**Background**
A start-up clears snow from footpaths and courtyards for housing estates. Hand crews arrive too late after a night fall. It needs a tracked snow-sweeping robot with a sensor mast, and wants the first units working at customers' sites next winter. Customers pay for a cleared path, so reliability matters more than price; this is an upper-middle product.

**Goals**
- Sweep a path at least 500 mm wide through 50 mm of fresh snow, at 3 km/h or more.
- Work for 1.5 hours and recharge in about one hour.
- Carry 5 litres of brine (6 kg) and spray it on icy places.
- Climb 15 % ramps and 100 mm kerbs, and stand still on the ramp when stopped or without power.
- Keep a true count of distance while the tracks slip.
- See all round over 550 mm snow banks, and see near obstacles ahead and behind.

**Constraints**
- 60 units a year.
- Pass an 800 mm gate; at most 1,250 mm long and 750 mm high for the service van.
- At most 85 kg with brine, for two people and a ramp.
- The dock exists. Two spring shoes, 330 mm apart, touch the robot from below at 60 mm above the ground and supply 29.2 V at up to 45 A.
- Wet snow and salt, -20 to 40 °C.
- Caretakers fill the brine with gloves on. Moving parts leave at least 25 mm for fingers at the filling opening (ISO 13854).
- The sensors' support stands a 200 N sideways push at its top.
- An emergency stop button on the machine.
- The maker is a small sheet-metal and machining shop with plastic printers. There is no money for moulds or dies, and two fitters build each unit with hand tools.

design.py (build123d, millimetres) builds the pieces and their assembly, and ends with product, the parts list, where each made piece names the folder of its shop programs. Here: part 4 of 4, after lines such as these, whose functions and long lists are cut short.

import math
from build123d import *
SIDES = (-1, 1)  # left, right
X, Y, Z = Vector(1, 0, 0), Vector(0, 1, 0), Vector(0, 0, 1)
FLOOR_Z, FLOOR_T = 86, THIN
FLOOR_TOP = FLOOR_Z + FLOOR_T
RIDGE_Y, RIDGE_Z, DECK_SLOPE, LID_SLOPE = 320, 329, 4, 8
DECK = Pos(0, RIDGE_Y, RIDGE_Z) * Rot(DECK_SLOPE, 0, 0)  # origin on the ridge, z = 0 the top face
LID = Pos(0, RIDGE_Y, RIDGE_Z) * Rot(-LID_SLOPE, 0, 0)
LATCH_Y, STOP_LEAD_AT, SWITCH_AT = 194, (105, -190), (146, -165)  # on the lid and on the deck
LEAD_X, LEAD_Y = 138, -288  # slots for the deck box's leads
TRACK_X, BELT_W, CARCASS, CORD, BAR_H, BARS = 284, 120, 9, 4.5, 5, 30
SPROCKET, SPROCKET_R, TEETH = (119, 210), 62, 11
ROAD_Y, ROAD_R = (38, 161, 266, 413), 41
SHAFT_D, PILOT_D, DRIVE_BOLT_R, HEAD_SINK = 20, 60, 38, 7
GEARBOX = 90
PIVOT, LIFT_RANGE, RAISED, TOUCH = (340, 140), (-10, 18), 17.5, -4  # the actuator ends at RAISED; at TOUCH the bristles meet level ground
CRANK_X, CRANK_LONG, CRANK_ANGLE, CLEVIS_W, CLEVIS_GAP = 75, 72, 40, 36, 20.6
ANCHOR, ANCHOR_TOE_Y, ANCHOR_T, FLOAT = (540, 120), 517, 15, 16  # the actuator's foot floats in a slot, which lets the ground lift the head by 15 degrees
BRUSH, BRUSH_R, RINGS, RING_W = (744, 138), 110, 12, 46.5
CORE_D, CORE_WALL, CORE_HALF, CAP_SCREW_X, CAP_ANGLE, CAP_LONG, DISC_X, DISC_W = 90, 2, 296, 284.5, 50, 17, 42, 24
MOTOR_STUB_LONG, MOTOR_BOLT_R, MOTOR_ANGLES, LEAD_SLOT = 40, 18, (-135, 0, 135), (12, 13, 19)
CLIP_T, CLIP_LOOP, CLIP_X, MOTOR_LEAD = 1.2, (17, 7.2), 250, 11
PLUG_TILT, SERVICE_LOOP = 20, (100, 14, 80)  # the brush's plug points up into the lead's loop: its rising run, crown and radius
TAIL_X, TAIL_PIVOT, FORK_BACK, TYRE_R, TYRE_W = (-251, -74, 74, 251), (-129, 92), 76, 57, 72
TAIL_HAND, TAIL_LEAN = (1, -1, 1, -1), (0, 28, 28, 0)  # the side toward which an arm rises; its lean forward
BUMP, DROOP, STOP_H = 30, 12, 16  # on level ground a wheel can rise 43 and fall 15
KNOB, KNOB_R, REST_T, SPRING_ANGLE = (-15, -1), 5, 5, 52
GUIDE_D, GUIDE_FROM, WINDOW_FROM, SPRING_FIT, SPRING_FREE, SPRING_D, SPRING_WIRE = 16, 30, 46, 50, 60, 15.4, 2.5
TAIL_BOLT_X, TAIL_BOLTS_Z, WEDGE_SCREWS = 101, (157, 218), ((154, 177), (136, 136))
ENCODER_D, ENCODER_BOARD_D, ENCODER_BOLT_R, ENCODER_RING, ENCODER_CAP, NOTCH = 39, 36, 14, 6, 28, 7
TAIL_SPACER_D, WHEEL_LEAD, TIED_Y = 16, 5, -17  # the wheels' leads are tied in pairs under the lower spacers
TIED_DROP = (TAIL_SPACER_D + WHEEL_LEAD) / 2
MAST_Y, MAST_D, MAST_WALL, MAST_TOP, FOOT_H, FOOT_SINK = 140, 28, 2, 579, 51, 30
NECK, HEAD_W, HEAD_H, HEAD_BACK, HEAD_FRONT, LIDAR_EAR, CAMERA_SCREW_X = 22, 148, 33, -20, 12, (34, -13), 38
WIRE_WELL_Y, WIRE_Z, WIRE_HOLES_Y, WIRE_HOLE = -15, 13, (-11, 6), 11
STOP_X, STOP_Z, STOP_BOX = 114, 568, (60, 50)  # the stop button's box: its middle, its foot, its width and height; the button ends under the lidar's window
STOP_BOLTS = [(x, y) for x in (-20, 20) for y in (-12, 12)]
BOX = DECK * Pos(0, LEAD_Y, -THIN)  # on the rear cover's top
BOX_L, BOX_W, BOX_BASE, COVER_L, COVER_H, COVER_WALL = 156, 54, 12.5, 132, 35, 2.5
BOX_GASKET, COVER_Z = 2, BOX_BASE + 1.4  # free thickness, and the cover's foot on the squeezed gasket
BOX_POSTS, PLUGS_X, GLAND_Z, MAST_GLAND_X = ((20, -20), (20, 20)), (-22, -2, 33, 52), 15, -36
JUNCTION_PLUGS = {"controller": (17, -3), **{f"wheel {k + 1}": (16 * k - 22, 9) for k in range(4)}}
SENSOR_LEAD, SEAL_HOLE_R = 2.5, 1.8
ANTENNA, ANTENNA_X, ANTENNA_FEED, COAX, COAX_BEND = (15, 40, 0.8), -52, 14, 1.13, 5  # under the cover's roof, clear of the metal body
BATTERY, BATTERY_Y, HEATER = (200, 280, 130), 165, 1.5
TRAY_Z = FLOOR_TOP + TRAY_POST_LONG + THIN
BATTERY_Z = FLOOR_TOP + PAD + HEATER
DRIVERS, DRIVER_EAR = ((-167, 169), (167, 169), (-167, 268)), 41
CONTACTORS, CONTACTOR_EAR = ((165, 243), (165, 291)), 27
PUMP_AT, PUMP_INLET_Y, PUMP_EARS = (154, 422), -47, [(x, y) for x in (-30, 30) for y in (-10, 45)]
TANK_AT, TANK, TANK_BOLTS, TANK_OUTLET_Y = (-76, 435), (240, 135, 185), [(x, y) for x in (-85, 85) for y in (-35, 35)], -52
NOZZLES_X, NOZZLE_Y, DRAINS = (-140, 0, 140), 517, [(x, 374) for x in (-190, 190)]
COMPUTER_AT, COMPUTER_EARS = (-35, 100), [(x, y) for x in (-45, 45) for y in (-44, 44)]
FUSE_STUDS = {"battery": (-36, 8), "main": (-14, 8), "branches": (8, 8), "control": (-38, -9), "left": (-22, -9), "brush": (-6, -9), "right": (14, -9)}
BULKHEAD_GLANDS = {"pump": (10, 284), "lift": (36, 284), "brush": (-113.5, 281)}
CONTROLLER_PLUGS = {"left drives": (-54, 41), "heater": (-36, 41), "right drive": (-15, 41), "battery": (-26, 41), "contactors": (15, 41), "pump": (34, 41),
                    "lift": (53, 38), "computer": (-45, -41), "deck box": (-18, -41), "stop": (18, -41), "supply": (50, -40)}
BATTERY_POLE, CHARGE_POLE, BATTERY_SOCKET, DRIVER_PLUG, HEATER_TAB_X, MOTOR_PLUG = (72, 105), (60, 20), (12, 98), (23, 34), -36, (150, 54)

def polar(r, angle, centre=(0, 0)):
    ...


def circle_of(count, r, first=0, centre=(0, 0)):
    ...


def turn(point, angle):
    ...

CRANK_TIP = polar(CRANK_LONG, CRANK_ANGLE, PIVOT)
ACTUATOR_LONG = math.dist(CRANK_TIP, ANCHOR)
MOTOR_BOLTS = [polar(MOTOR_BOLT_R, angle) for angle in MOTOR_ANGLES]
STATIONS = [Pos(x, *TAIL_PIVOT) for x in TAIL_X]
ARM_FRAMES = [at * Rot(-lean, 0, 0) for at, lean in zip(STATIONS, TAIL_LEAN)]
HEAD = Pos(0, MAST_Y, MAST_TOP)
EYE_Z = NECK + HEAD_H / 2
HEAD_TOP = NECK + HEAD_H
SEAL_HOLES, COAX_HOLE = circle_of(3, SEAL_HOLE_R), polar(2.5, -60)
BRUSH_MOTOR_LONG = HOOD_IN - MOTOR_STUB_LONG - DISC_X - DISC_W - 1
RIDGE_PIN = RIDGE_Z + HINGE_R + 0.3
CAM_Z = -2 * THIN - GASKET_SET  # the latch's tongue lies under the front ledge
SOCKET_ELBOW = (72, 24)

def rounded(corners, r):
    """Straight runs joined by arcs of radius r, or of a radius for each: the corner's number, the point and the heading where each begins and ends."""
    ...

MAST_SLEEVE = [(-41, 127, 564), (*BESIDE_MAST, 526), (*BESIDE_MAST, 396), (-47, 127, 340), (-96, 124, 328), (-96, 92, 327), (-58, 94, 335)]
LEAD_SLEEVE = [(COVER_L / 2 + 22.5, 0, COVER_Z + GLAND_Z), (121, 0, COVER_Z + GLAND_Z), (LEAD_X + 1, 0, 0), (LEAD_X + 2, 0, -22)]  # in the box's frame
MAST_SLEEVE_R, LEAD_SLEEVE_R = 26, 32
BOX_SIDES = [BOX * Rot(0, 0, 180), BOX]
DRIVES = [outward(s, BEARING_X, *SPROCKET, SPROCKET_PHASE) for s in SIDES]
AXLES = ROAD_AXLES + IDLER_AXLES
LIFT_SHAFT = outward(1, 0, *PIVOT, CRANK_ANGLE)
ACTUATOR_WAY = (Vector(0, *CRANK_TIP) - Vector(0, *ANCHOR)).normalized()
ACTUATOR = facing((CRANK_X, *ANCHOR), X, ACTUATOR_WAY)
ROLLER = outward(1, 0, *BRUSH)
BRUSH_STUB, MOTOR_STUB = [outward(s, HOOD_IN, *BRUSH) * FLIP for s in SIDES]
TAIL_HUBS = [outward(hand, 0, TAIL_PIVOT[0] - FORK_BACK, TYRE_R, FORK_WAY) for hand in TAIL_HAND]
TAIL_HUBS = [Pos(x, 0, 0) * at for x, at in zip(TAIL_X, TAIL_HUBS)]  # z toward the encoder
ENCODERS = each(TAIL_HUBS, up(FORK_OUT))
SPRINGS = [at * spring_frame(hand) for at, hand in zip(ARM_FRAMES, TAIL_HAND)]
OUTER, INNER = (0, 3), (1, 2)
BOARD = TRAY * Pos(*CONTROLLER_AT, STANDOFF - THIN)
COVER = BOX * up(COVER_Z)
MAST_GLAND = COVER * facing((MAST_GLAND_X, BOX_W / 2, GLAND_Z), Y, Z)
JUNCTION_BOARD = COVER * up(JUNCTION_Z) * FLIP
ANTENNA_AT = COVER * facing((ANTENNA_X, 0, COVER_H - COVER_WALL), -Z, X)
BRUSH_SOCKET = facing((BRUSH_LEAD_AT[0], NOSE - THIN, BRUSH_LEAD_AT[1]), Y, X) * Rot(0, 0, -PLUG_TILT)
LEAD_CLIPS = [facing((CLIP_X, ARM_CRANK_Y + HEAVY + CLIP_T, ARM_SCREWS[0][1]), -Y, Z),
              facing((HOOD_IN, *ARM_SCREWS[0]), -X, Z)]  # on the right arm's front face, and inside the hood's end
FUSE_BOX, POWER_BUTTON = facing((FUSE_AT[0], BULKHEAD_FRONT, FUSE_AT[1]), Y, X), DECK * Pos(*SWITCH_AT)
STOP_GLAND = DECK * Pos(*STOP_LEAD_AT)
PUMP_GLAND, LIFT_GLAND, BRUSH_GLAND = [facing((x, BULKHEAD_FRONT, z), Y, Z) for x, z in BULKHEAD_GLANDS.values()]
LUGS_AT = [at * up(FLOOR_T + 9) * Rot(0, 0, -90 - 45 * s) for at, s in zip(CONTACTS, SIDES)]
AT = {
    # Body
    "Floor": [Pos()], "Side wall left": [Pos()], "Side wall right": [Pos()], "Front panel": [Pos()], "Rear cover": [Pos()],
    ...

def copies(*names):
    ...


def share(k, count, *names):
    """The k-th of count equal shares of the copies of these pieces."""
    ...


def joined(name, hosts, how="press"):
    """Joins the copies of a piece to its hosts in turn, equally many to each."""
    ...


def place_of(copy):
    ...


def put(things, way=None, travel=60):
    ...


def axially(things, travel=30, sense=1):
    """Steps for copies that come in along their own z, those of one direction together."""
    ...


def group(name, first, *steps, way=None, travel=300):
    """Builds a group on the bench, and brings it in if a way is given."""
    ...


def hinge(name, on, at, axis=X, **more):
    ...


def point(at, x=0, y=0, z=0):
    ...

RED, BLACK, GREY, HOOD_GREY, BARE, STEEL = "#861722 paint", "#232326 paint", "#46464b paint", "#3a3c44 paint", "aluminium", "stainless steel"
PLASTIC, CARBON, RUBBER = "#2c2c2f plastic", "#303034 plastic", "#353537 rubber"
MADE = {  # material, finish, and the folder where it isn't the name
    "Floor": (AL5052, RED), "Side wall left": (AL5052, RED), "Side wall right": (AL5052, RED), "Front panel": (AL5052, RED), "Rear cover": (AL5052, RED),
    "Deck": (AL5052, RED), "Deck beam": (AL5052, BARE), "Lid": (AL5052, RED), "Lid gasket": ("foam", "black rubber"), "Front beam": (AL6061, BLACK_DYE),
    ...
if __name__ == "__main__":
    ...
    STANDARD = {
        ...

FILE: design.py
        "Foot screw": "ISO7380 M5x12", "Foot nut": "CLINCH M5",
        "Head insert": "INSERT M4x6", "Head screw": "ISO7380 M4x10", "Lidar insert": "INSERT M3x4",
        "Lidar screw": "ISO7380 M3x6", "Camera screw": "ISO7380 M3x8",
        "Stop box screw, thread lock": "ISO7380 M4x16", "Stop gland": "GLAND M12", "Stop gland nut": "ISO4035 M12x1.5",
        "Box nut": "CLINCH M4", "Box screw": "ISO4762 M4x20", "Box insert": "INSERT M3x4", "Junction screw": "ISO7380 M3x6", "Small gland": "GLAND M12",
        "Small gland nut": "ISO4035 M12x1.5", "Large gland": "GLAND M16", "Large gland nut": "ISO4035 M16x1.5",
    }

    def bought(name, finish, grams, *threads, **more):
        listed = [{"male": male, "d": d, "pitch": pitch, "from": list(a), "to": list(b)} for male, d, pitch, a, b in threads]
        return {"bought": name, "finish": finish, "grams": grams, **({"threads": listed} if listed else {}), **more}

    GEARMOTOR = "right-angle geared brushless motor 24 V 400 W 3000 rpm, 20:1, 21 N m at the hollow shaft, encoder, brake 2 N m"
    BRUSH_MOTOR = "geared brushless drum motor 24 V 450 W 3000 rpm, 10:1, Hall encoder, thermistor, plug-in lead"
    ACTUATOR_NAME = "linear actuator 24 V 40 W, 1000 N, 12 mm/s, stroke 40, self-locking, IP66, with potentiometer, end switches and bushed eyes"
    HINGE, LATCH, LIDAR = "stainless butt hinge 80 x 60", "stainless quarter-turn cam latch 19", "360 degree lidar scanner 5 V 2 W"
    STOP = "emergency stop button in a sealed box 60 x 60 x 50, IP66, latching, two NC contacts, M4 inserts, moulded-in lead"
    UNITS = {
        "Hinge fixed leaf": bought(HINGE, STEEL, 28), "Hinge moving leaf": bought(HINGE, STEEL, 23),
        "Latch body": bought(LATCH, STEEL, 14, (True, 19, 1, (0, 0, 0), (0, 0, CAM_Z + 0.2))),
        "Latch spindle": bought(LATCH, STEEL, 9, (False, 4, 0.7, (0, 0, CAM_Z - 2.8), (0, 0, CAM_Z + 6))),
        "Latch tongue": bought("stainless latch tongue 35, square 6", STEEL, 13),
        "Latch nut": bought("panel nut M19x1", STEEL, 4, (False, 19, 1, (0, 0, 0), (0, 0, 3.5))),
        "Stop button": bought(STOP, "red plastic", 35),
        "Stop box": bought(STOP, "yellow plastic", 150, *[(False, 4, 0.7, (x, y, -STOP_BOX[1]), (x, y, 12 - STOP_BOX[1])) for x, y in STOP_BOLTS]),
        "Heater mat": bought("silicone heater mat 24 V 40 W with 35 C thermostat and thermal fuse", "orange rubber", 110),
        "Battery": bought("LiFePO4 battery 25.6 V 45 Ah with management board (protection, thermistor, switched charge port, CAN, remote on and off)",
                          "#27405f plastic", 9500),
        "Motor driver": bought("brushless motor driver 24 V 30 A, 60 A peak, with CAN, encoder input and brake output", BLACK, 220),
        "Contactor": bought("sealed contactor 100 A, coil 24 V 3 W", PLASTIC, 170),
        "Brine pump": bought("diaphragm pump for brine, 24 V 25 W, IP65, 1.2 l/min at 3 bar, with pressure switch, strainer and three-way manifold", PLASTIC, 480),
        "Computer": bought("fanless vision computer 9-36 V 15 W with modem and inertial sensor", BLACK, 480),
        "Antenna": bought("self-adhesive LTE antenna 40 x 15, 50 ohm, with 1.13 coaxial lead and plug", PLASTIC, 3),
        "Fuse box": bought("sealed panel fuse box 58 V, IP66, with gasket and rear studs; MIDI fuses 80 A and 3 x 40 A, blade fuse 10 A", PLASTIC, 240),
        "Power button": bought("sealed push button 16 mm, IP67", STEEL, 12, (True, 16, 1, (0, 0, 0), (0, 0, -16))),
        "Power button nut": bought("panel nut M16x1", STEEL, 2, (False, 16, 1, (0, 0, 0), (0, 0, 3))),
        "Brush gland": bought("cable gland M20x1.5, IP68", PLASTIC, 10, (True, 20, 1.5, (0, 0, 0), (0, 0, -8)), material="PA6"),
        "Brush gland nut": bought("gland lock nut M20x1.5", PLASTIC, 2, (False, 20, 1.5, (0, 0, 0), (0, 0, 6)), material="PA6"),
        "Brine tank": bought("rotomoulded tank 5 l with M6 inserts and dip tube", "white plastic", 750, *[(False, 6, 1, (x, y, 0), (x, y, 11)) for x, y in TANK_BOLTS],
                             (True, 60, 3, (40, 0, TANK[2] + 4), (40, 0, TANK[2] + 16)), material="HDPE"),
        "Tank cap": bought("vented screw cap 60 mm", PLASTIC, 25, (False, 60, 3, (0, 0, -12), (0, 0, 0)), material="HDPE"),
        "Nozzle": bought("flat-fan bulkhead nozzle M12, 95 degrees, 0.4 l/min at 3 bar, with check valve", PLASTIC, 6,
                         (True, 12, 1.5, (0, 0, 0), (0, 0, 12)), material="PP"),
        "Track belt": bought("cord-reinforced rubber track belt 120 wide, 37 lugs", RUBBER, 2350, material="rubber NR"),
        "Gearmotor case": bought(GEARMOTOR, "#5b5f66 paint", 3200,
                                 *[(False, 6, 1, (s * GEARBOX / 2, y, z), (s * (GEARBOX / 2 - 14), y, z))
                                   for s in SIDES for y, z in circle_of(4, DRIVE_BOLT_R, 45)]),
        "Gearmotor output": bought(GEARMOTOR, "steel", 400),
        **{f"{name} bearing {ring} ring": bought(f"sealed stainless ball bearing S{size}-2RS, 440C, low-temperature grease", STEEL, grams)
           for name, size, masses in (("Wheel", "6002", (10, 20)), ("Idler", "6004", (24, 45)), ("Brush", "6005", (28, 52)), ("Motor", "6810", (20, 32)),
                                      ("Tail", "F6800", (2, 4)))
           for ring, grams in zip(("inner", "outer"), masses)},
        "Drive key": bought("parallel key DIN 6885 A 6x6x36", STEEL, 10), "Lift key": bought("parallel key DIN 6885 A 6x6x36", STEEL, 10),
        "Shaft seal": bought("radial shaft seal 30x47x7", RUBBER, 14, material="rubber NBR"),
        "Actuator case": bought(ACTUATOR_NAME, BARE, 680), "Actuator rod": bought(ACTUATOR_NAME, BARE, 120),
        "Bristle ring": bought("polypropylene sweeper brush ring 90 x 220", "#d92b35 plastic", 110, material="PP"),
        "Brush motor case": bought(BRUSH_MOTOR, "#5b5f66 paint", 2200,
                                   *[(False, 5, 0.8, (x, y, BRUSH_MOTOR_LONG), (x, y, BRUSH_MOTOR_LONG - 10)) for x, y in MOTOR_BOLTS]),
        "Brush motor output": bought(BRUSH_MOTOR, "steel", 170, (False, 6, 1, (0, 0, 0.5 - DISC_W), (0, 0, 16.5 - DISC_W))),
        "Pivot screw": bought("stainless low-head shoulder screw 8 x 16, M6, with nylon patch", STEEL, 11, (True, 6, 1, (0, 0, 0), (0, 0, -9))),
        "Ball stud": bought("hardened stainless ball stud 10, M6, with nylon patch", STEEL, 7, (True, 6, 1, (0, 0, 0), (0, 0, -11))),
        "Plunger rest": bought("hardened stainless press-in rest pad 12 x 5, shank 6", STEEL, 6),
        "Pivot bush": bought("flanged polymer plain bush 8x10x8.5", "#8a8a80 plastic", 0.6, material="acetal (POM)"),
        "Tail rim": bought("model truck rim 68 x 66", PLASTIC, 70, material="PA6"),
        "Tail tyre": bought("chevron tyre 114 x 72 with foam core", "#48484a rubber", 170, material="rubber NR"),
        "Lidar base": bought(LIDAR, "#6b6b70 plastic", 70), "Lidar window": bought(LIDAR, "#141418 plastic", 40),
        "Depth camera": bought("stereo depth camera 5 V 3 W, USB", PLASTIC, 95,
                               *[(False, 3, 0.5, (s * CAMERA_SCREW_X, 10, -13), (s * CAMERA_SCREW_X, 10, -7)) for s in SIDES]),
        "Rear camera": bought("sealed camera module 5 V 1 W, USB", "#141418 plastic", 12),
        "Small gland seal": bought("slit sealing insert 3 x 2.5 and 1 x 1.1 for an M12 gland", RUBBER, 0.3, material="rubber NBR"),
        "Large gland seal": bought("slit sealing insert 3 x 2.5 for an M16 gland", RUBBER, 0.9, material="rubber NBR"),
        "Encoder grommet": bought("slide-in cable grommet 5, square 7", RUBBER, 0.3, material="rubber EPDM"),
        **{name: bought("cable tie 4 wide", PLASTIC, 1, material="PA6", flexible=True) for name in ("Cable tie", "Lead tie")},
        "Mast sleeve": bought("rubber cable sleeving 15", "#a02430 rubber", 25, material="rubber EPDM"),
        "Lead sleeve": bought("rubber cable sleeving 12", "#a02430 rubber", 5, material="rubber EPDM"),
        "Thumb screw": bought("knurled thumb screw M3x8", BLACK, 3, (True, 3, 0.5, (0, 0, 0), (0, 0, -8))),
        "Brush socket": bought("angled hybrid panel socket, 3 x 60 A and 8 signals, IP67, with plug", PLASTIC, 190, (True, 25, 1.5, (0, 0, 0), (0, 0, -10))),
        "Socket nut": bought("panel nut M25x1.5", "nickel", 8, (False, 25, 1.5, (0, 0, 0), (0, 0, 4))),
        "Lead clip": bought("stainless P-clip 11 with rubber liner", STEEL, 5),
        "Contact lug": bought("tinned copper cable lug 10 mm2, M6", "nickel", 4, material="copper"),
        "Encoder magnet": bought("neodymium disc magnet 6 x 3, magnetised across its diameter", "nickel", 0.6),
        "Encoder plug": bought("keyed snap-in panel connector, three ways, with plug", PLASTIC, 3, material="PA6"),
    }
    pieces = {name: {"folder": (row[2] if row[2:] else name).lower().replace(" ", "_"), "material": row[0], "finish": row[1]} for name, row in MADE.items()}
    pieces |= {name: {"bought": size, **({"finish": STEEL} if size.startswith(("ISO", "DIN", "STUD", "CLINCH")) else {})}
               for name, size in STANDARD.items()} | UNITS
    pieces["Hub screw"]["finish"] = "blackened steel"

    HANDS = ("left", "right")
    WHEELS = [f"{hand} road wheel {k + 1}" for hand in HANDS for k in range(len(ROAD_Y))] + [f"{hand} idler" for hand in HANDS]
    SPOOLS = copies("Road wheel", "Idler")
    INNER_RINGS, OUTER_RINGS = [copies(f"Wheel bearing {ring} ring", f"Idler bearing {ring} ring") for ring in ("inner", "outer")]
    ARMS = ["Tail arm A-1", "Tail arm B-1", "Tail arm A-2", "Tail arm B-2"]
    CHEEKS = [[f"{'Outer' if k in OUTER else 'Inner'} cheek {hand}-{k // 2 + 1}" for hand in HANDS] for k in range(4)]
    ON_SHAFT = ("Drive shaft", "Drive key", "Drive bearing inner ring", "Bearing spacer", "Seal sleeve",
                "Sprocket", "Sprocket washer", "Sprocket screw, thread lock", "Gearmotor output")
    ON_FORK = ("Fork bridge", "Cheek screw, thread lock", "Ball stud", "Pivot screw", "Tail bearing outer ring", "Encoder ring", "Encoder board",
               "Encoder cap", "Encoder grommet", "Encoder screw")
    ON_HUB = ("Tail axle", "Tail rim", "Tail tyre", "Tail bearing inner ring", "Axle washer", "Axle screw, thread lock", "Encoder magnet")
    bodies = {
        "frame": ["Floor-1"],
        **{f"{hand} track": share(k, 2, *ON_SHAFT) for k, hand in enumerate(HANDS)},
        **{name: [SPOOLS[k], *OUTER_RINGS[2 * k : 2 * k + 2]] for k, name in enumerate(WHEELS)},
        "lift": [*copies("Lift shaft", "Lift key", "Crank", "Crank set screw, thread lock", "Lift arm left", "Lift arm right", "Arm hub", "Arm washer",
                         "Arm end screw, thread lock", "Hood screw, thread lock", "Hood", "Hood end left", "Hood end right", "Hood skirt",
                         "Lead clip", "Clip screw", "Clip nut", "Brush stub", "Motor stub", "Stub screw", "Motor screw, thread lock",
                         "Brush bearing inner ring", "Motor bearing inner ring", "Brush motor case"), "Clevis pin-1", "Clevis clip-1"],
        "brush": copies("Brush core", "Core key", "Core cap", "Motor cap", "Core screw, thread lock", "Bristle ring", "Drive disc",
                        "Disc washer", "Disc screw, thread lock", "Brush motor output", "Brush bearing outer ring", "Motor bearing outer ring"),
        "actuator foot": ["Actuator case-1", "Clevis pin-2", "Clevis clip-2"], "lift actuator": ["Actuator rod-1"],
        **{f"tail link {k + 1}": [*CHEEKS[k], *share(k, 4, *ON_FORK)] for k in range(4)},
        **{f"tail plunger {k + 1}": share(k, 4, "Plunger", "Plunger rest") for k in range(4)},
        **{f"tail wheel {k + 1}": share(k, 4, *ON_HUB) for k in range(4)},
        "lid": [*copies("Lid", "Lid gasket", "Hinge moving leaf", "Latch body", "Latch nut"), *share(1, 2, "Hinge nut", "Hinge screw, thread lock")],
        "latch": copies("Latch spindle", "Latch tongue", "Latch washer", "Latch screw, thread lock"),
    }
    LID_OPEN = 141.1  # it leans on the mast
    PLUNGER_RANGE = [round((turn(KNOB, angle)[1] - KNOB[1]) * math.sin(math.radians(SPRING_ANGLE)), 2) for angle in (DROOP, -BUMP)]
    *STROKE, TOUCHING = [round(math.dist(polar(CRANK_LONG, CRANK_ANGLE + angle, PIVOT), ANCHOR) - ACTUATOR_LONG, 1) for angle in (LIFT_RANGE[0], RAISED, TOUCH)]
    SEATED = {"actuator foot.slide": 0}  # the head hangs on the actuator, until the ground lifts it
    joints = [
        *[hinge(f"{hand} track", "frame", at.position) for hand, at in zip(HANDS, DRIVES)],
        *[hinge(name, "frame", at.position) for name, at in zip(WHEELS, AXLES)],
        hinge("lift", "frame", LIFT_SHAFT.position, range=list(LIFT_RANGE)),
        hinge("brush", "lift", ROLLER.position),
        {"name": "actuator foot", "type": "turn-slide", "on": "frame", "moves": "actuator foot",
         "at": list(ACTUATOR.position), "axis": list(ACTUATOR_WAY), "about": list(X), "range": [0, FLOAT], "holds_by": "load"},
        {"name": "lift actuator", "type": "slide", "on": "actuator foot", "moves": "lift actuator",
         "at": [CRANK_X, *CRANK_TIP], "axis": list(ACTUATOR_WAY), "range": STROKE, "after": SEATED},
        *[hinge(f"tail link {k + 1}", "frame", at.position, range=[-BUMP, DROOP]) for k, at in enumerate(STATIONS)],
        *[{"name": f"tail plunger {k + 1}", "type": "slide", "on": "frame", "moves": f"tail plunger {k + 1}", "at": point(at, z=GUIDE_FROM),
           "axis": list(Plane(at).z_dir), "range": PLUNGER_RANGE} for k, at in enumerate(SPRINGS)],
        *[hinge(f"tail wheel {k + 1}", f"tail link {k + 1}", at.position) for k, at in enumerate(TAIL_HUBS)],
        hinge("lid", "frame", (0, RIDGE_Y, RIDGE_PIN), range=[0, LID_OPEN], after={"latch": 90}, holds_by="hand"),
        hinge("latch", "lid", point(LID, y=LATCH_Y), Plane(LID).z_dir, range=[0, 90], holds_by=["Latch spindle-1", "Latch body-1"]),  # its own detent
    ]
    joins = [
        *joined("Floor nut", ["Floor-1"]), *joined("Seam nut", ["Floor-1"]), *joined("Wall nut", ["Side wall left-1", "Side wall right-1"]),
        *joined("Panel nut", ["Front panel-1"]),
        *joined("Deck stud", ["Deck-1"]), *joined("Hinge nut", ["Deck-1", "Lid-1"]), *joined("Bulkhead nut", ["Bulkhead-1"]),
        *joined("Foot nut", ["Deck beam-1"]), *joined("Box nut", ["Rear cover-1"]),
        *joined("Tray nut", ["Battery tray-1"]), *joined("Board standoff", ["Battery tray-1"]), *joined("Battery pad", ["Battery tray-1"], "glue"),
        ["Lid gasket-1", "Lid-1", "glue"], ["Box gasket-1", "Box base-1", "glue"], ["Bulkhead seal-1", "Bulkhead-1", "glue"],
        ["Base pad-1", "Floor-1", "glue"], ["Heater mat-1", "Base pad-1", "glue"], *joined("Side pad", ["Battery-1"], "glue"), *joined("End pad", ["Battery-1"], "glue"),
        *joined("Lead grommet", ["Rear cover-1"], "glue"), ["Bulkhead-1", "Floor-1", "glue"],  # the bulkhead is bedded and filleted in polyurethane sealant
        *joined("Wheel bearing outer ring", copies("Road wheel")), *joined("Idler bearing outer ring", copies("Idler")),
        *joined("Drive bearing outer ring", copies("Cartridge")), *joined("Shaft seal", copies("Cartridge")),
        *joined("Drive bearing inner ring", copies("Drive shaft")), *joined("Drive key", copies("Drive shaft")),
        *joined("Lift key", ["Lift shaft-1"]), *joined("Lift bush", copies("Lift block")), *joined("Arm hub", copies("Lift arm left", "Lift arm right"), "weld"),
        *joined("Hood skirt", copies("Hood end left", "Hood end right"), "weld"), ["Hood end left-1", "Hood-1", "weld"],
        ["Hood end right-1", "Hood-1", "weld"],  # TIG
        *joined("Core key", ["Brush core-1"], "weld"), *joined("Brush bearing outer ring", ["Core cap-1"]), *joined("Motor bearing outer ring", ["Motor cap-1"]),
        *joined("Pivot bush", ARMS), *joined("Plunger rest", copies("Plunger")),
        *joined("Tail bearing outer ring", [cheek for pair, hand in zip(CHEEKS, TAIL_HAND) for cheek in pair[::hand]]),
        *joined("Cover insert", ["Box cover-1"]), *joined("Head insert", ["Sensor head-1"]),
        *joined("Lidar insert", ["Sensor head-1"]), *joined("Box insert", ["Box base-1"]),
        *joined("Encoder grommet", copies("Encoder cap"), "glue"), ["Small gland seal-1", "Small gland-1", "press"], ["Large gland seal-1", "Large gland-1", "press"],
        *joined("Tail tyre", copies("Tail rim"), "glue"), *joined("Encoder magnet", copies("Tail axle"), "glue"),
        ["Mast foot-1", "Foot plate-1", "weld"], ["Mast tube-1", "Mast foot-1", "weld"], ["Mast plate-1", "Mast tube-1", "weld"], ["Stop bracket-1", "Mast tube-1", "weld"],  # TIG
        *joined("Cable tie", ["Mast tube-1"], "tie"), *joined("Cable tie", ["Mast sleeve-1"], "tie"), *joined("Lead tie", copies("Tail spacer")[::2], "tie"),
        ["Rear camera-1", "Sensor head-1", "glue"], *joined("Encoder plug", ["Box cover-1"], "snap"), ["Antenna-1", "Box cover-1", "glue"],
    ]

    def wheel_steps(k):
        near, far = ([INNER_RINGS[2 * k + n], OUTER_RINGS[2 * k + n]] for n in (0, 1))
        return group(WHEELS[k], SPOOLS[k], axially(near, 30, -1), axially(far))

    def wall_steps(k, s):
        """A side wall takes its cartridge and motor on the bench."""
        mine = lambda *names: share(k, 2, *names)
        inner, outer = (share(2 * k + n, 4, "Drive bearing inner ring", "Drive bearing outer ring") for n in (0, 1))
        return [
            *group(f"cartridge {k + 1}", *mine("Cartridge"), put(inner, -s * X), put(mine("Drive shaft"), -s * X, 180),
                   put(mine("Bearing spacer"), s * X, 100), put(outer, s * X, 80),
                   put(mine("Seal sleeve"), s * X), put(mine("Shaft seal"), s * X), put(mine("Drive key"), Plane(DRIVES[k]).x_dir, 30)),
            *group(f"{HANDS[k]} wall", f"Side wall {HANDS[k]}-1", put(mine("Wall nut"), Y, 20), put([f"@cartridge {k + 1}"], s * X, 150),
                   put(mine("Gearmotor case", "Gearmotor output"), -s * X, 100), put(mine("Cartridge screw"), s * X), way=s * X),
        ]

    def track_steps(k, s):
        """Track plate with its axles from the bench; then sprocket, wheels, belt and cover."""
        mine, axles = lambda *names: share(k, 2, *names), range(4 * k, 4 * k + 4)
        return [
            *group(f"jack {k + 1}", *mine("Jack screw"), put(mine("Jack nut"), Y, 100), put(mine("Jack block"), Y, 100)),
            *group(f"track plate {k + 1}", *mine("Track plate"), put(mine("Wheel axle"), s * X),
                   put(mine("Axle root washer", "Idler nut"), -s * X), put(mine("Axle bolt"), -s * X),
                   put([f"@jack {k + 1}"], s * X), put(mine("Jack block screw"), s * X), put(mine("Cover post"), s * X),
                   put(mine("Post screw"), -s * X), way=s * X, travel=150),
            put(mine("Beam screw", "Plate screw"), s * X),
            put(mine("Sprocket"), s * X, 120), put(mine("Sprocket washer"), s * X), put(mine("Sprocket screw, thread lock"), s * X),
            *[step for n in axles for step in (*wheel_steps(n), put(["@" + WHEELS[n]], s * X, 120))],
            put(mine("Hub washer"), s * X), put(mine("Hub screw"), s * X),
            *wheel_steps(8 + k), *group(f"idler axle {k + 1}", *mine("Idler axle"), put(["@" + WHEELS[8 + k]], s * X, 120), way=s * X, travel=120),
            put(mine("Idler washer"), s * X), put(mine("Idler bolt"), s * X, 120),
            # The endless belt is laid round the other wheels, and its lugs are lifted over the idler drawn right back: that takes 37 of the 40 slack
            {"put": mine("Track belt"), "in_place": "wound"},
            put(mine("Track cover"), s * X), put(mine("Cover screw, thread lock"), s * X),
        ]

    def tail_steps():
        steps = []
        for k in range(4):
            mine, hand = lambda *names: share(k, 4, *names), TAIL_HAND[k]
            down, below = -Plane(SPRINGS[k]).z_dir, -Plane(ARM_FRAMES[k]).z_dir
            rings = [share(2 * k + n, 8, "Tail bearing inner ring", "Tail bearing outer ring") for n in (0, 1)]
            steps += [
                *group(f"encoder cap {k + 1}", *mine("Encoder cap"), axially(mine("Encoder grommet"), 20, -1)),
                *group(f"tail wheel {k + 1}", *mine("Tail rim"), put(mine("Tail tyre"), X, 100)),
                *group(f"tail axle {k + 1}", *mine("Tail axle"), axially(mine("Encoder magnet"))),
                *group(f"plunger {k + 1}", *mine("Plunger"), put(mine("Plunger rest"), down, 20)),
                *[step for cheek, ring, s in zip(CHEEKS[k], rings[::hand], SIDES) for step in group(cheek.lower(), cheek, put(ring, -s * X, 30))],
                *group(f"fork {k + 1}", *mine("Fork bridge"), axially(mine("Ball stud")),
                       [put(["@" + cheek.lower()], s * X) for cheek, s in zip(CHEEKS[k], SIDES)], axially(mine("Cheek screw, thread lock")),
                       put([f"@tail wheel {k + 1}"], -Y, 150), put([f"@tail axle {k + 1}"], hand * X, 120),
                       axially(mine("Axle washer")), axially(mine("Axle screw, thread lock")),
                       axially(mine("Encoder ring")), axially(mine("Encoder board")), put([f"@encoder cap {k + 1}"], hand * X),
                       axially(mine("Encoder screw"), 50)),
                *group(f"station {k + 1}", ARMS[k], axially(mine("Pivot bush"), 20, -1), put(mine("Arm spacer"), -below),
                       put(mine("Tail spring"), down, 120), put([f"@plunger {k + 1}"], down, 120),
                       put([f"@fork {k + 1}"], below, 100), axially(mine("Pivot screw"))),
            ]
        return steps

    DECK_UP, LID_UP, INNER_REAR = Plane(DECK).z_dir, Plane(LID).z_dir, -Plane(ARM_FRAMES[1]).y_dir
    # Every screw into metal that has no lock nut goes in with medium thread lock, which is kept off the printed pieces.
    # The bulkhead closes the rear bay; what comes in at the lid drains from the front one. Its edges and the upper bend reliefs are caulked; the sealant isn't drawn
    # The drivers and contactors are wired on the open floor; the track motors' leads are laid up beside the battery, and plugged in from above once the walls stand.
    order = [
        put(["Floor-1"]), *axially(copies("Floor nut", "Seam nut"), 15),
        put(copies("Front beam", "Rear beam", "Nose beam"), -Z), put(copies("Floor screw, thread lock"), Z),
        put(copies("Contact bush"), -Z), put(copies("Charge contact"), -Z),
        *[put(copies(name), Z) for name in ("Contact washer", "Contact nut", "Contact lug", "Lug nut")],
        put(copies("Motor driver", "Contactor"), Z, 150), put(copies("Unit screw, thread lock")[:-4], Z),
        put(copies("Tray post"), Z, 150), put(copies("Underside screw, thread lock")[2:6], -Z),
        put(["Base pad-1"], Z, 150), put(["Heater mat-1"], Z, 150),
        *group("battery", "Battery-1", axially(copies("Side pad", "End pad")), way=Z),
        *group("tray", "Battery tray-1", put(copies("Tray nut", "Board standoff"), -Z), put(copies("Battery pad"), -Z),
               put(copies("Computer", "Controller board"), Z),
               put(copies("Shelf screw", "Board screw"), Z), way=Z),
        put(copies("Tray screw, thread lock"), Z, 200),
        *group("bulkhead", "Bulkhead-1", axially(copies("Bulkhead nut"), 15), put(["Bulkhead seal-1"], DECK_UP),
               put(copies("Fuse box", "Bulkhead gland", "Brush gland"), Y), put(copies("Fuse box screw"), Y),
               put(copies("Bulkhead gland nut", "Brush gland nut"), -Y)),
        {"put": ["@bulkhead"], "path": [[0, 60, 20], [0, 0, 250]]},
        *[step for k, s in enumerate(SIDES) for step in group(f"lift block {k + 1}", f"Lift block-{k + 1}", put([f"Lift bush-{k + 1}"], s * X))],
        *group("lift shaft", "Lift shaft-1", put(["Lift key-1"], Plane(LIFT_SHAFT).x_dir),
               put(["Crank-1"], X, 240), axially(["Crank set screw, thread lock-1"]),
               put(["@lift block 1"], -X, 100), put(["@lift block 2"], X, 100), put(["Lift key-2", "Lift key-3"], Plane(LIFT_SHAFT).x_dir)),
        {"put": ["@lift shaft"], "path": [[0, 70, 10], [0, 0, 250]]}, put(copies("Block screw"), -Z),
        put(copies("Brine tank", "Anchor"), Z, 250), put(["Tank cap-1"], Z),
        {"put": ["Brine pump-1"], "path": [[0, 10, 10], [0, 0, 250]]}, put(copies("Unit screw, thread lock")[-4:], Z),
        put([*copies("Underside screw, thread lock")[:2], *copies("Underside screw, thread lock")[6:], *copies("Tank screw, thread lock", "Anchor screw, thread lock")], -Z),
        put(copies("Actuator case", "Actuator rod"), Z, 200), put(copies("Clevis pin"), X, 45),
        *[put([clip], -Plane(place_of(clip)).x_dir, 15) for clip in copies("Clevis clip")],
        put(copies("Nozzle"), -Z), put(copies("Nozzle nut"), Z),
        *group("front panel", "Front panel-1", axially(copies("Panel nut")), put(["Brush socket-1"], Y), put(["Socket nut-1"], -Y), way=Y),
        *wall_steps(0, -1), *wall_steps(1, 1),
        *axially(copies("Side screw, thread lock", "Front screw, thread lock", "Bulkhead screw, thread lock")),
        *[step for k, s in enumerate(SIDES) for step in group(f"{HANDS[k]} arm", f"Lift arm {HANDS[k]}-1", put([f"Arm hub-{k + 1}"], s * X), way=s * X, travel=80)],
        *axially(copies("Arm washer"), 30, -1), *axially(copies("Arm end screw, thread lock")),
        put(["Lead clip-1"], Y, 20), put(["Clip screw-1"], -Y, 30), put(["Clip nut-1"], Y),
        *track_steps(0, -1), *track_steps(1, 1),
        {"group": "brush motor", "steps": [put(copies("Brush motor case", "Brush motor output")), put(["Drive disc-1"], -X),
                                           put(["Disc washer-1"], -X), put(["Disc screw, thread lock-1"], -X)]},
        *group("core cap", "Core cap-1", put(copies("Brush bearing inner ring", "Brush bearing outer ring"), -X)),
        *group("motor cap", "Motor cap-1", put(copies("Motor bearing inner ring", "Motor bearing outer ring"), X)),
        # For new bristles the roller drops out with its lead, and the rings come off over its left end.
        *group("roller", "Brush core-1", put(["Core key-1"], Y), put(["Core key-2"], -Y), put(["@brush motor"], X, 320),
               put(["@motor cap"], X), axially(copies("Core screw, thread lock")[2:]), put(["Motor stub-1"], X), put(copies("Motor screw, thread lock"), X),
               put(["@core cap"], -X), [put([ring], -X, 680) for ring in copies("Bristle ring")[::-1]],
               axially(copies("Core screw, thread lock")[:2], 90), put(["Brush stub-1"], -X)),
        *group("brush head", "Hood-1", put(["Hood end left-1"], -X), put(["Hood end right-1"], X), put(["Hood skirt-1"], -X), put(["Hood skirt-2"], X),
               put(["@roller"], (0, 0.8, -0.6), 300), axially(copies("Stub screw")), way=Z),
        put(["Lead clip-2"], -Z, 60), *axially([*copies("Hood screw, thread lock"), "Clip screw-2"]), put(["Clip nut-2"], -X, 12),
        *group("mast", "Foot plate-1", put(["Mast foot-1"], DECK_UP), put(["Mast tube-1"], Z), put(["Stop bracket-1"], Z), put(["Mast plate-1"], Z)),
        *group("deck beam", "Deck beam-1", axially(copies("Foot nut"))),
        *group("lid", "Lid-1", axially(share(1, 2, "Hinge nut")), put(["Lid gasket-1"], -LID_UP), put(copies("Latch body", "Latch spindle"), LID_UP),
               [put([f"Latch {name}-1"], -LID_UP) for name in ("nut", "tongue", "washer", "screw, thread lock")]),
        {"put": ["@lid"], "path": [list(Plane(LID).y_dir * -15), list(LID_UP * 100)]},  # its tongue hooks under the front ledge
        *group("deck", "Deck-1", put(copies("Deck stud"), DECK_UP), axially(share(0, 2, "Hinge nut")), put(["@deck beam"], -DECK_UP),
               put(["@mast"], DECK_UP), axially(copies("Foot screw")), put(copies("Stop gland", "Power button"), DECK_UP),
               put(copies("Stop gland nut", "Power button nut"), -DECK_UP), way=DECK_UP),
        *[{"put": share(k, 2, "Deck nut"), "path": [list(DECK_UP * -25), [-s * 40, 0, 0], list(Plane(DECK).y_dir * -400)]}
          for k, s in enumerate(SIDES)],  # through the open rear
        put(copies("Hinge fixed leaf", "Hinge moving leaf"), Z), *axially(copies("Hinge screw, thread lock")),
        *group("sensor head", "Sensor head-1", axially(copies("Head insert", "Lidar insert")), put(["Depth camera-1"], Y),
               axially(copies("Camera screw")), put(["Rear camera-1"], -Y),
               put(copies("Lidar base", "Lidar window"), Z), axially(copies("Lidar screw")), way=Z),
        *axially(copies("Head screw")),
        put(copies("Stop box", "Stop button"), Z), *axially(copies("Stop box screw, thread lock")),
        *tail_steps(),
        *group("tail", "Tail bracket-1", put(copies("Outrigger", "Tail stay", "Wedge left", "Wedge right"), -Y),
               axially(copies("Bracket screw", "Wedge screw")),
               put(["@station 2", "@station 3"], -Y, 200), put(["Yoke-2", "Yoke-3"], INNER_REAR), axially(copies("Inner arm screw"), 70),
               put(["@station 1", "@station 4"], -Y, 200), put(copies("Upper link"), -Y), put(["Yoke-1", "Yoke-4", *copies("Link washer")], -Y),
               axially(copies("Link screw", "Outer arm screw"), 70), axially(copies("Outer arm nut"), 15),
               put(["Bar strap-1"], Z), put(copies("Strap screw, thread lock"), Z), put(["Cross bar-1"], Z),
               put(copies("Bar screw"), Z), put(copies("Bar nut"), -Z, 12)),
        *group("rear cover", "Rear cover-1", axially(copies("Box nut")), put(copies("Lead grommet"), -DECK_UP),
               put(copies("Tail stiffener"), Y), put(copies("Tail spacer"), -Y), put(["@tail"], -Y), axially(copies("Tail bolt"), 70), way=-Plane(DECK).y_dir),
        *axially(copies("Rear screw, thread lock")),
        *group("box base", "Box base-1", axially(copies("Box insert")), put(["Box gasket-1"], DECK_UP), way=DECK_UP, travel=80),
        *axially(copies("Box screw")),
        *group("box cover", "Box cover-1", axially(["Antenna-1"]), axially(copies("Encoder plug", "Small gland")), axially(copies("Small gland nut"), 12),
               axially(["Large gland-1"]), axially(["Large gland nut-1"], 12), axially(copies("Small gland seal", "Large gland seal", "Cover insert")),
               axially(["Junction board-1"]), axially(copies("Junction screw")), way=DECK_UP, travel=80),
        *axially(copies("Thumb screw")), {"put": copies("Mast sleeve", "Lead sleeve"), "in_place": "threaded"},
        {"put": copies("Cable tie", "Lead tie"), "in_place": "tied"},
    ]

    def cable(d, colour, *corners, radii=None):
        """Corners are (x, y, z) on the frame, or (x, y, z, body)."""
        through = [[[*corners[k], "frame"][3], [round(v, 2) for v in at], [round(v, 3) for v in way]] for k, at, way in rounded(corners, radii or 3.3 * d)]
        return {"d": d, "finish": f"{colour} rubber", "through": [end for k, end in enumerate(through) if k == 0 or math.dist(end[1], through[k - 1][1]) > 0.5]}

    def rise(at, z):
        return [at, (*at[:2], z)]

    def drop(at, z):
        return rise(at, z)[::-1]

    def on_board(name, aside=0):
        return point(BOARD * Pos(*CONTROLLER_PLUGS[name]), aside, 0, 1.6)

    def on_junction(name, aside=0, off=0):
        return point(JUNCTION_BOARD * Pos(*JUNCTION_PLUGS[name]), aside, 0, 1.6 + off)

    def on_driver(k, along):
        x, y = DRIVERS[k]
        return (x - math.copysign(DRIVER_PLUG[0], x), y + along, FLOOR_TOP + DRIVER_PLUG[1])

    def up_the_gap(k, along, z):
        """From a driver, and up between battery and gearmotor."""
        x, y, _ = start = on_driver(k, along)
        return [*rise(start, 140), *rise((math.copysign(GAP_X, x), y, 172), z)]

    def on_stud(name):
        return point(FUSE_BOX, *FUSE_STUDS[name], -12)

    def to_computer(u, v, aside, deep=45):
        """From the deck box down the left sleeve, at (u, v) from its middle, to a port in the computer's end."""
        h, port = COVER_Z + GLAND_Z, (COMPUTER_AT[0] - 54, COMPUTER_AT[1] + aside, TRAY_Z + 15)
        in_sleeve = [point(BOX_SIDES[0], *at) for at in ((LEAD_SLEEVE[1][0] + u / 2, v, h + u), (LEAD_SLEEVE[2][0] + u, v, u / 3), (LEAD_X + 3 + u, v, -deep))]
        return [*in_sleeve, (-112, port[1], port[2] + 18), (-108, *port[1:]), port]

    def antenna_lead():
        """Along the antenna, down to its hole in the left gland's seal, and on beside the sensors' leads."""
        (u, v), off = COAX_HOLE, ANTENNA[2] + 1
        return cable(COAX, "grey", *[point(ANTENNA_AT, 0, y, off) for y in (ANTENNA_FEED, -v)], point(COVER, ANTENNA_X, v, GLAND_Z + u),
                     *to_computer(u, -v, -28, deep=52), radii=[COAX_BEND] * 2 + [LEAD_SLEEVE_R] * 2 + [COAX_BEND] * 3)

    def sensor_lead(k, colour, hole, off, *inside):
        """Unbroken from a sensor out of the head, down the mast's sleeve, through both seals of the deck box and down the left sleeve to the computer."""
        well, out, (u, v), tight = point(HEAD, *inside[-1][:2], WIRE_Z), WIRE_HOLES_Y[hole] + off[1], SEAL_HOLES[k], 3.3 * SENSOR_LEAD
        in_head = [*[point(HEAD, *at) for at in inside], well, *[point(HEAD, 0, out, WIRE_Z)] * hole, point(HEAD, -50, out, WIRE_Z)]
        on_mast = [tuple(Vector(at) + Vector(off)) for at in [(-45, 127, 571), *MAST_SLEEVE[1:]]]
        return cable(SENSOR_LEAD, colour, *in_head, *on_mast, point(MAST_GLAND, u, v, 38), point(MAST_GLAND, u, v, -BOX_W / 2 - v), *to_computer(u, v, 16 * (k - 1)),
                     radii=[tight] * len(in_head) + [MAST_SLEEVE_R] * (len(on_mast) - 1) + [tight] * 2 + [LEAD_SLEEVE_R] * 2 + [tight] * 3)

    def wheel_leads(k):
        """From the encoder along the fork, past the pivot, through its tie and up behind the bracket to its plug; then on to the junction board."""
        link, x, plug = f"tail link {k + 1}", TAIL_X[k] + 67 * TAIL_HAND[k], AT["Encoder plug"][k]
        gather, y, z = 6 * k - 5, TIED_Y + (3 if k in OUTER else -3), TAIL_BOLTS_Z[0] - TIED_DROP
        behind = [(math.copysign(out, x), y, high) for out, high in ((134 + 10 * (k in OUTER), 114), (TAIL_BOLT_X + 15, z), (42, z))]
        return [cable(WHEEL_LEAD, "black", *[(*point(ENCODERS[k], run, 0, ENCODER_RING + 0.2 + NOTCH / 2), link) for run in (-11, -40)],
                      (x, TAIL_PIVOT[0] - 10, TAIL_PIVOT[1] - 4), *behind, (gather, y, 215), (gather, -21, 270), point(plug, z=26), point(plug, z=9)),
                *[cable(1.3, colour, point(plug, pin, z=-8), point(plug, pin, z=-15), *[on_junction(f"wheel {k + 1}", pin, off) for off in (7, 0)])
                        for pin, colour in ((-2, "red"), (0, "white"), (2, "black"))]]

    def brush_lead():
        """Arches from the plug to the arm's clip in a service loop, and goes on along the hood's end to the motor.
        The loop, 280 to 290 long, is held only in plug and clip: its crown sinks and rises with the head"""
        (long, high), (rising, crown, radius), (x, _, z) = SOCKET_ELBOW, SERVICE_LOOP, LOOPS[1]
        plug, top = [point(BRUSH_SOCKET, long + run, 0, high) for run in (0, rising)]
        to_crown = cable(MOTOR_LEAD, "black", plug, top, (top[0] + crown, *top[1:]), radii=radius)
        on_head = [point(LEAD_CLIPS[0], CLIP_LOOP[0], 6, CLIP_LOOP[1]), (x, *LOOPS[0][1:]), (x, 665, z), (x, 695, BRUSH[1]),
                   (x, BRUSH[0] + 5, BRUSH[1]), point(MOTOR_STUB, 5, 0, MOTOR_STUB_LONG)]
        from_clip = cable(MOTOR_LEAD, "black", *[(*at, "lift") for at in on_head])
        return {**to_crown, "through": to_crown["through"] + from_clip["through"]}

    FRONT_Y, STUD_Z, GAP_X = BATTERY_Y + BATTERY[1] / 2 + 6, FLOOR_TOP + 47, -BULKHEAD_GLANDS["brush"][0]
    PLUS, MINUS = [(s * BATTERY_POLE[0], FRONT_Y, BATTERY_Z + BATTERY_POLE[1]) for s in (1, -1)]
    ON_OFF, DATA = [(s * BATTERY_SOCKET[0], FRONT_Y - 3, BATTERY_Z + BATTERY_SOCKET[1]) for s in SIDES]
    (SECOND_OUT, SECOND_IN), (FIRST_IN, FIRST_OUT) = [[(x + s * 10, y, STUD_Z) for s in SIDES] for x, y in CONTACTORS]
    MOTOR_PLUGS = [point(at, 0, *MOTOR_PLUG) for at in AT["Gearmotor case"]]
    LOOPS = [point(at, CLIP_LOOP[0], 0, CLIP_LOOP[1]) for at in LEAD_CLIPS]
    # Rails
    #   25.6 V, 80 A: battery, main fuse, two contactors in series, and back to the fuse box's bar (16 mm2).
    #   25.6 V, 3 x 40 A: from the bar, each driver by its own fuse and its own pair (6 mm2; 18 A a track, 21 A the brush, 50 A peak each for seconds).
    #   25.6 V, 10 A: from the main fuse by the box's blade fuse to the controller board (1.5 mm2);
    #     it feeds the computer and the heater, and through the stop button the contactors, lift and pump.
    #   5 V: converter on the controller board, by the right deck lead to the junction board, for the wheel encoders; the computer's USB ports feed lidar and cameras.
    #   29.2 V, 45 A: from the dock's contacts to the battery's switched charge port. The robot drives on to the dock forward, with its brush raised.
    # Consumers
    #   Track motors with their brakes and encoders: left and right driver, one hybrid cable each (3 x 4 mm2). Without power the brakes close.
    #   Brush motor, its Hall encoder and thermistor: third driver, which derates it when hot; hybrid cable (3 x 4 mm2) by gland, front socket and right stub.
    #   The drivers and the battery (cell temperature, current, charge) are on the controller board's CAN; the power button goes to the battery's management board.
    #   Lift actuator and its potentiometer, pump, heater, contactor coils, stop button: outputs and inputs of the controller board, one cable each.
    #   Wheel encoders: plugs on the deck box, junction board, right deck lead. Lidar and cameras: each its own shielded USB lead to the computer.
    #   Modem: its antenna lies in the deck box's plastic cover; the coaxial lead goes by the left deck lead to the computer.
    # The leads' plugs and lugs at the boards and bought units aren't drawn; crimped contacts go into their housings after the lead is threaded
    cables = [
        cable(8, "red", PLUS, (PLUS[0] + 4, 322, 222), on_stud("battery")),
        cable(8, "red", on_stud("main"), (108, 324, 200), (120, 307, 156), (136, 294, STUD_Z), FIRST_IN),
        cable(8, "red", FIRST_OUT, SECOND_IN),
        cable(8, "red", SECOND_OUT, (132, 243, STUD_Z), *rise((GAP_X, 243, 168), 264), (130, 284, 264), on_stud("branches")),
        cable(5, "red", *up_the_gap(0, 21, 244), (-90, 215, 244), (-90, 296, 244), *rise((100, 296, 244), 281), on_stud("left")),
        cable(5, "red", *up_the_gap(1, 21, 281), (136, 240, 281), on_stud("right")),
        cable(5, "red", *up_the_gap(2, -22, 252), (-98, 262, 252), (-98, 286, 252), (100, 286, 252), (116, 300, 281), on_stud("brush")),
        cable(5, "black", MINUS, (-96, 322, 200), (-124, 310, 170), (-124, 298, 135), (-124, 222, 135), *drop(on_driver(0, 28), 148)),
        cable(5, "black", MINUS, (-96, 314, 192), (-96, 308.5, 112), (120, 308.5, 112), (120, 215, 112), (120, 205, 146), *drop(on_driver(1, 28), 146)),
        cable(5, "black", MINUS, (-100, 330, 206), (-132, 318, 176), *drop(on_driver(2, 27), 150)),
        *[cable(6, colour, point(lug, 22, 0, 3.5), point(lug, 56, 0, 3.5), (s * CHARGE_POLE[0], 18, BATTERY_Z + CHARGE_POLE[1]))
          for s, lug, colour in zip(SIDES, LUGS_AT, ("black", "red"))],
        *[cable(MOTOR_LEAD, "orange", *up_the_gap(k, 9, z), (x, 226, z), (x, y, z)) for k, (x, y, z) in enumerate(MOTOR_PLUGS)],
        cable(MOTOR_LEAD, "black", *up_the_gap(2, -8, BRUSH_GLAND.position.Z), point(BRUSH_GLAND, z=178), point(BRUSH_SOCKET, z=-44), point(BRUSH_SOCKET, z=-10)),
        brush_lead(),
        cable(3, "red", *rise(on_board("supply", 2.5), 281), (84, 240, 281), on_stud("control")),
        cable(3, "black", *rise(MINUS, 272), *drop(on_board("supply", -2.5), 272)),
        cable(4, "grey", *up_the_gap(2, 4, 262), *drop(on_board("left drives"), 262)),
        cable(4, "grey", *rise(on_driver(2, -29), 138), (-136, 222, 160), (-128, 205, 138), (-128, 165, 138), *drop(on_driver(0, -22), 138)),
        cable(4, "grey", *rise(on_driver(1, -10), 142), *rise((GAP_X, 159, 152), 288), (60, 196, 288), *drop(on_board("right drive"), 288)),
        cable(4, "grey", DATA, *rise((DATA[0], 324, DATA[2]), 268), *drop(on_board("battery"), 268)),
        cable(4, "grey", ON_OFF, *rise((ON_OFF[0], 324, ON_OFF[2]), 236), (-20, 290, 298), (146, 262, 298), (146, 200, 268),
              point(POWER_BUTTON, z=-50), point(POWER_BUTTON, z=-16)),
        *[cable(3.5, "grey", *rise(on_board("contactors", 3 * s), 260), (40, 236 + 4 * s, 260), (84, 236 + 4 * s, 260), (GAP_X, y - 16, 260), (GAP_X, y - 16, 123), (x - 20, y - 6, 123))
          for s, (x, y) in zip(SIDES, CONTACTORS)],
        cable(4, "grey", *rise(on_board("heater"), 262), *drop((HEATER_TAB_X, FRONT_Y + 2.5, BATTERY_Z), 262)),
        cable(6, "grey", *rise(on_board("pump"), 284), point(PUMP_GLAND, z=-32), point(PUMP_GLAND, z=75), (185, 440, 270), *drop((PUMP_AT[0], PUMP_AT[1] + 45, FLOOR_TOP + 48), 175)),
        cable(6, "grey", *rise(on_board("lift"), 284), point(LIFT_GLAND, z=-32), point(LIFT_GLAND, z=50),
              *[(*point(ACTUATOR, run, -35), "actuator foot") for run in (150, 111)]),
        cable(4, "yellow", *rise(on_board("stop"), 286), *[point(STOP_GLAND, -x, 0, z) for x, z in ((50, -28), (0, -28), (0, 50))], (20, 112, 374),
              *[(-7.3, MAST_Y - 14.8, z) for z in (396, 535)],  # in the groove between mast and sleeve, under their ties
              (20, 112, 552), *[(STOP_X - x, 118, STOP_Z + 10) for x in (52, STOP_BOX[0] / 2)]),
        cable(5, "grey", *rise(on_board("computer"), 284), (-45, 152, TRAY_Z + 22), (-45, COMPUTER_AT[1] + 38, TRAY_Z + 22)),
        cable(5, "black", on_junction("controller"), on_junction("controller", off=20), point(BOX, 46, 0, COVER_Z + GLAND_Z),
              *[point(BOX, *at) for at in (*LEAD_SLEEVE[1:3], (LEAD_X + 3, 0, -42))], (60, 75, 272), (20, 150, 280), *drop(on_board("deck box"), 280),
              radii=[16.5] * 2 + [LEAD_SLEEVE_R] * 2 + [16.5] * 4),
        sensor_lead(0, "red", 0, (-1.6, -1.5, 0), (0, WIRE_WELL_Y, HEAD_TOP)),
        sensor_lead(1, "white", 0, (1.6, 1.5, -1), (0, -23, EYE_Z), (0, WIRE_WELL_Y + 1, EYE_Z)),
        sensor_lead(2, "black", 1, (-0.5, 1.5, 1.8), (0, HEAD_FRONT - 20, EYE_Z), (0, WIRE_WELL_Y - 1, EYE_Z)),
        antenna_lead(),
        *[lead for k in range(4) for lead in wheel_leads(k)],
        cable(8, "blue", *[(TANK_AT[0] + TANK[0] / 2 + run, TANK_AT[1] + TANK_OUTLET_Y, FLOOR_TOP + 22) for run in (12, 20)],
              *[(PUMP_AT[0] - run, PUMP_AT[1] + PUMP_INLET_Y, FLOOR_TOP + 22) for run in (66, 58)]),
        *[cable(8, "blue", *rise((PUMP_AT[0] + 14 * (k - 1), PUMP_AT[1] - 40, FLOOR_TOP + 64), z), *way, *drop((x, NOZZLE_Y, FLOOR_Z + 26), low))
          for k, x in enumerate(NOZZLES_X)
          for z, way, low in [((228, [(126, 512, 228), (30, 512, 214), (-30, 510, 180)], 180), (216, [(140, 530, 216), (40, 530, 216)], 180), (200, [], 200))[k]]],
    ]

    def driven(distance):
        return {"roll": distance, **{f"{hand} track": round(-math.degrees(distance / (SPROCKET_R + CORD))) for hand in HANDS}}

    product = {
        "name": "Frost-E tracked snow-sweeping robot with sensor mast",
        "yearly": 60,
        "pieces": pieces, "bodies": bodies, "joins": joins, "joints": joints, "order": order, "cables": cables,
        "stops": [*[{"joint": f"tail link {k + 1}", "at": end, "between": [CHEEKS[k][0], ARMS[k]]} for k in range(4) for end in (-BUMP, DROOP)],
                  *[{"joint": "actuator foot.slide", "at": end, "between": ["Clevis pin-2", "Anchor-1"]} for end in (0, FLOAT)],
                  {"joint": "lift", "at": LIFT_RANGE[1], "between": ["Lift arm right-1", "Front beam-1"]},
                  {"joint": "lid", "at": LID_OPEN, "between": ["Lid-1", "Mast tube-1"]},
                  {"joint": "lid", "at": 0, "between": ["Lid gasket-1", "Front panel-1"]}],
        "loops": [{"between": ["lift actuator", "lift"], "at": [CRANK_X, *CRANK_TIP], "axis": list(X)}],
        "couples": [{"follows": name, "drive": f"{HANDS[side]} track", "between": [SPOOLS[k], f"Sprocket-{side + 1}"], "belt": f"Track belt-{side + 1}"}
                    for k, name in enumerate(WHEELS) for side in [name.startswith("right") + 0]],
        "followers": [{"joint": f"tail plunger {k + 1}", "between": [f"Plunger rest-{k + 1}", f"Ball stud-{k + 1}"], "toward": -1} for k in range(4)],
        "springs": [{"copy": f"Tail spring-{k + 1}", "from": [f"tail plunger {k + 1}", point(at, z=WINDOW_FROM)],
                     "to": ["frame", point(at, z=WINDOW_FROM + SPRING_FIT)]} for k, at in enumerate(SPRINGS)],
        "rolls": {"along": list(Y), "wheels": [[f"tail wheel {k + 1}", f"Tail tyre-{k + 1}"] for k in range(4)]},
        "drives": [*[{"joint": f"{hand} track", "by": share(k, 2, "Gearmotor case", "Gearmotor output"), "rated": 21, "peak": 55, "speed": 900, "brake": True}
                     for k, hand in enumerate(HANDS)],
                   {"joint": "brush", "by": copies("Brush motor case", "Brush motor output"), "rated": 12, "peak": 30, "speed": 1800},
                   {"joint": "lift actuator", "by": copies("Actuator case", "Actuator rod"), "rated": 1000, "peak": 1500, "speed": 12, "brake": True}],
        "tools": [{"on": "Brine tank-1", "at": [*TANK_AT, FLOOR_TOP + TANK[2] / 2], "payload_kg": 6}],
        "show": [{"move": {"brush": 360}, "seconds": 0.8, "steady": True},
                 {"move": {"lift actuator": TOUCHING, **SEATED, "brush": 900}, "seconds": 0.8},
                 {"move": {**driven(700), "brush": 2700}, "seconds": 2.2, "steady": True},
                 {"move": {"lift actuator": STROKE[1] - 0.2, **SEATED, "brush": 3060}, "seconds": 1.4},
                 {"move": {**driven(0), "lift actuator": 0, **SEATED}, "seconds": 1.8}],
        "spec": {"grams": 59000, "volts": 25.6, "watts": 700, "run_hours": 1.5, "use": "vehicle, outdoor", "celsius": [-20, 40], "hot": {"Heater mat-1": 35}},
    }
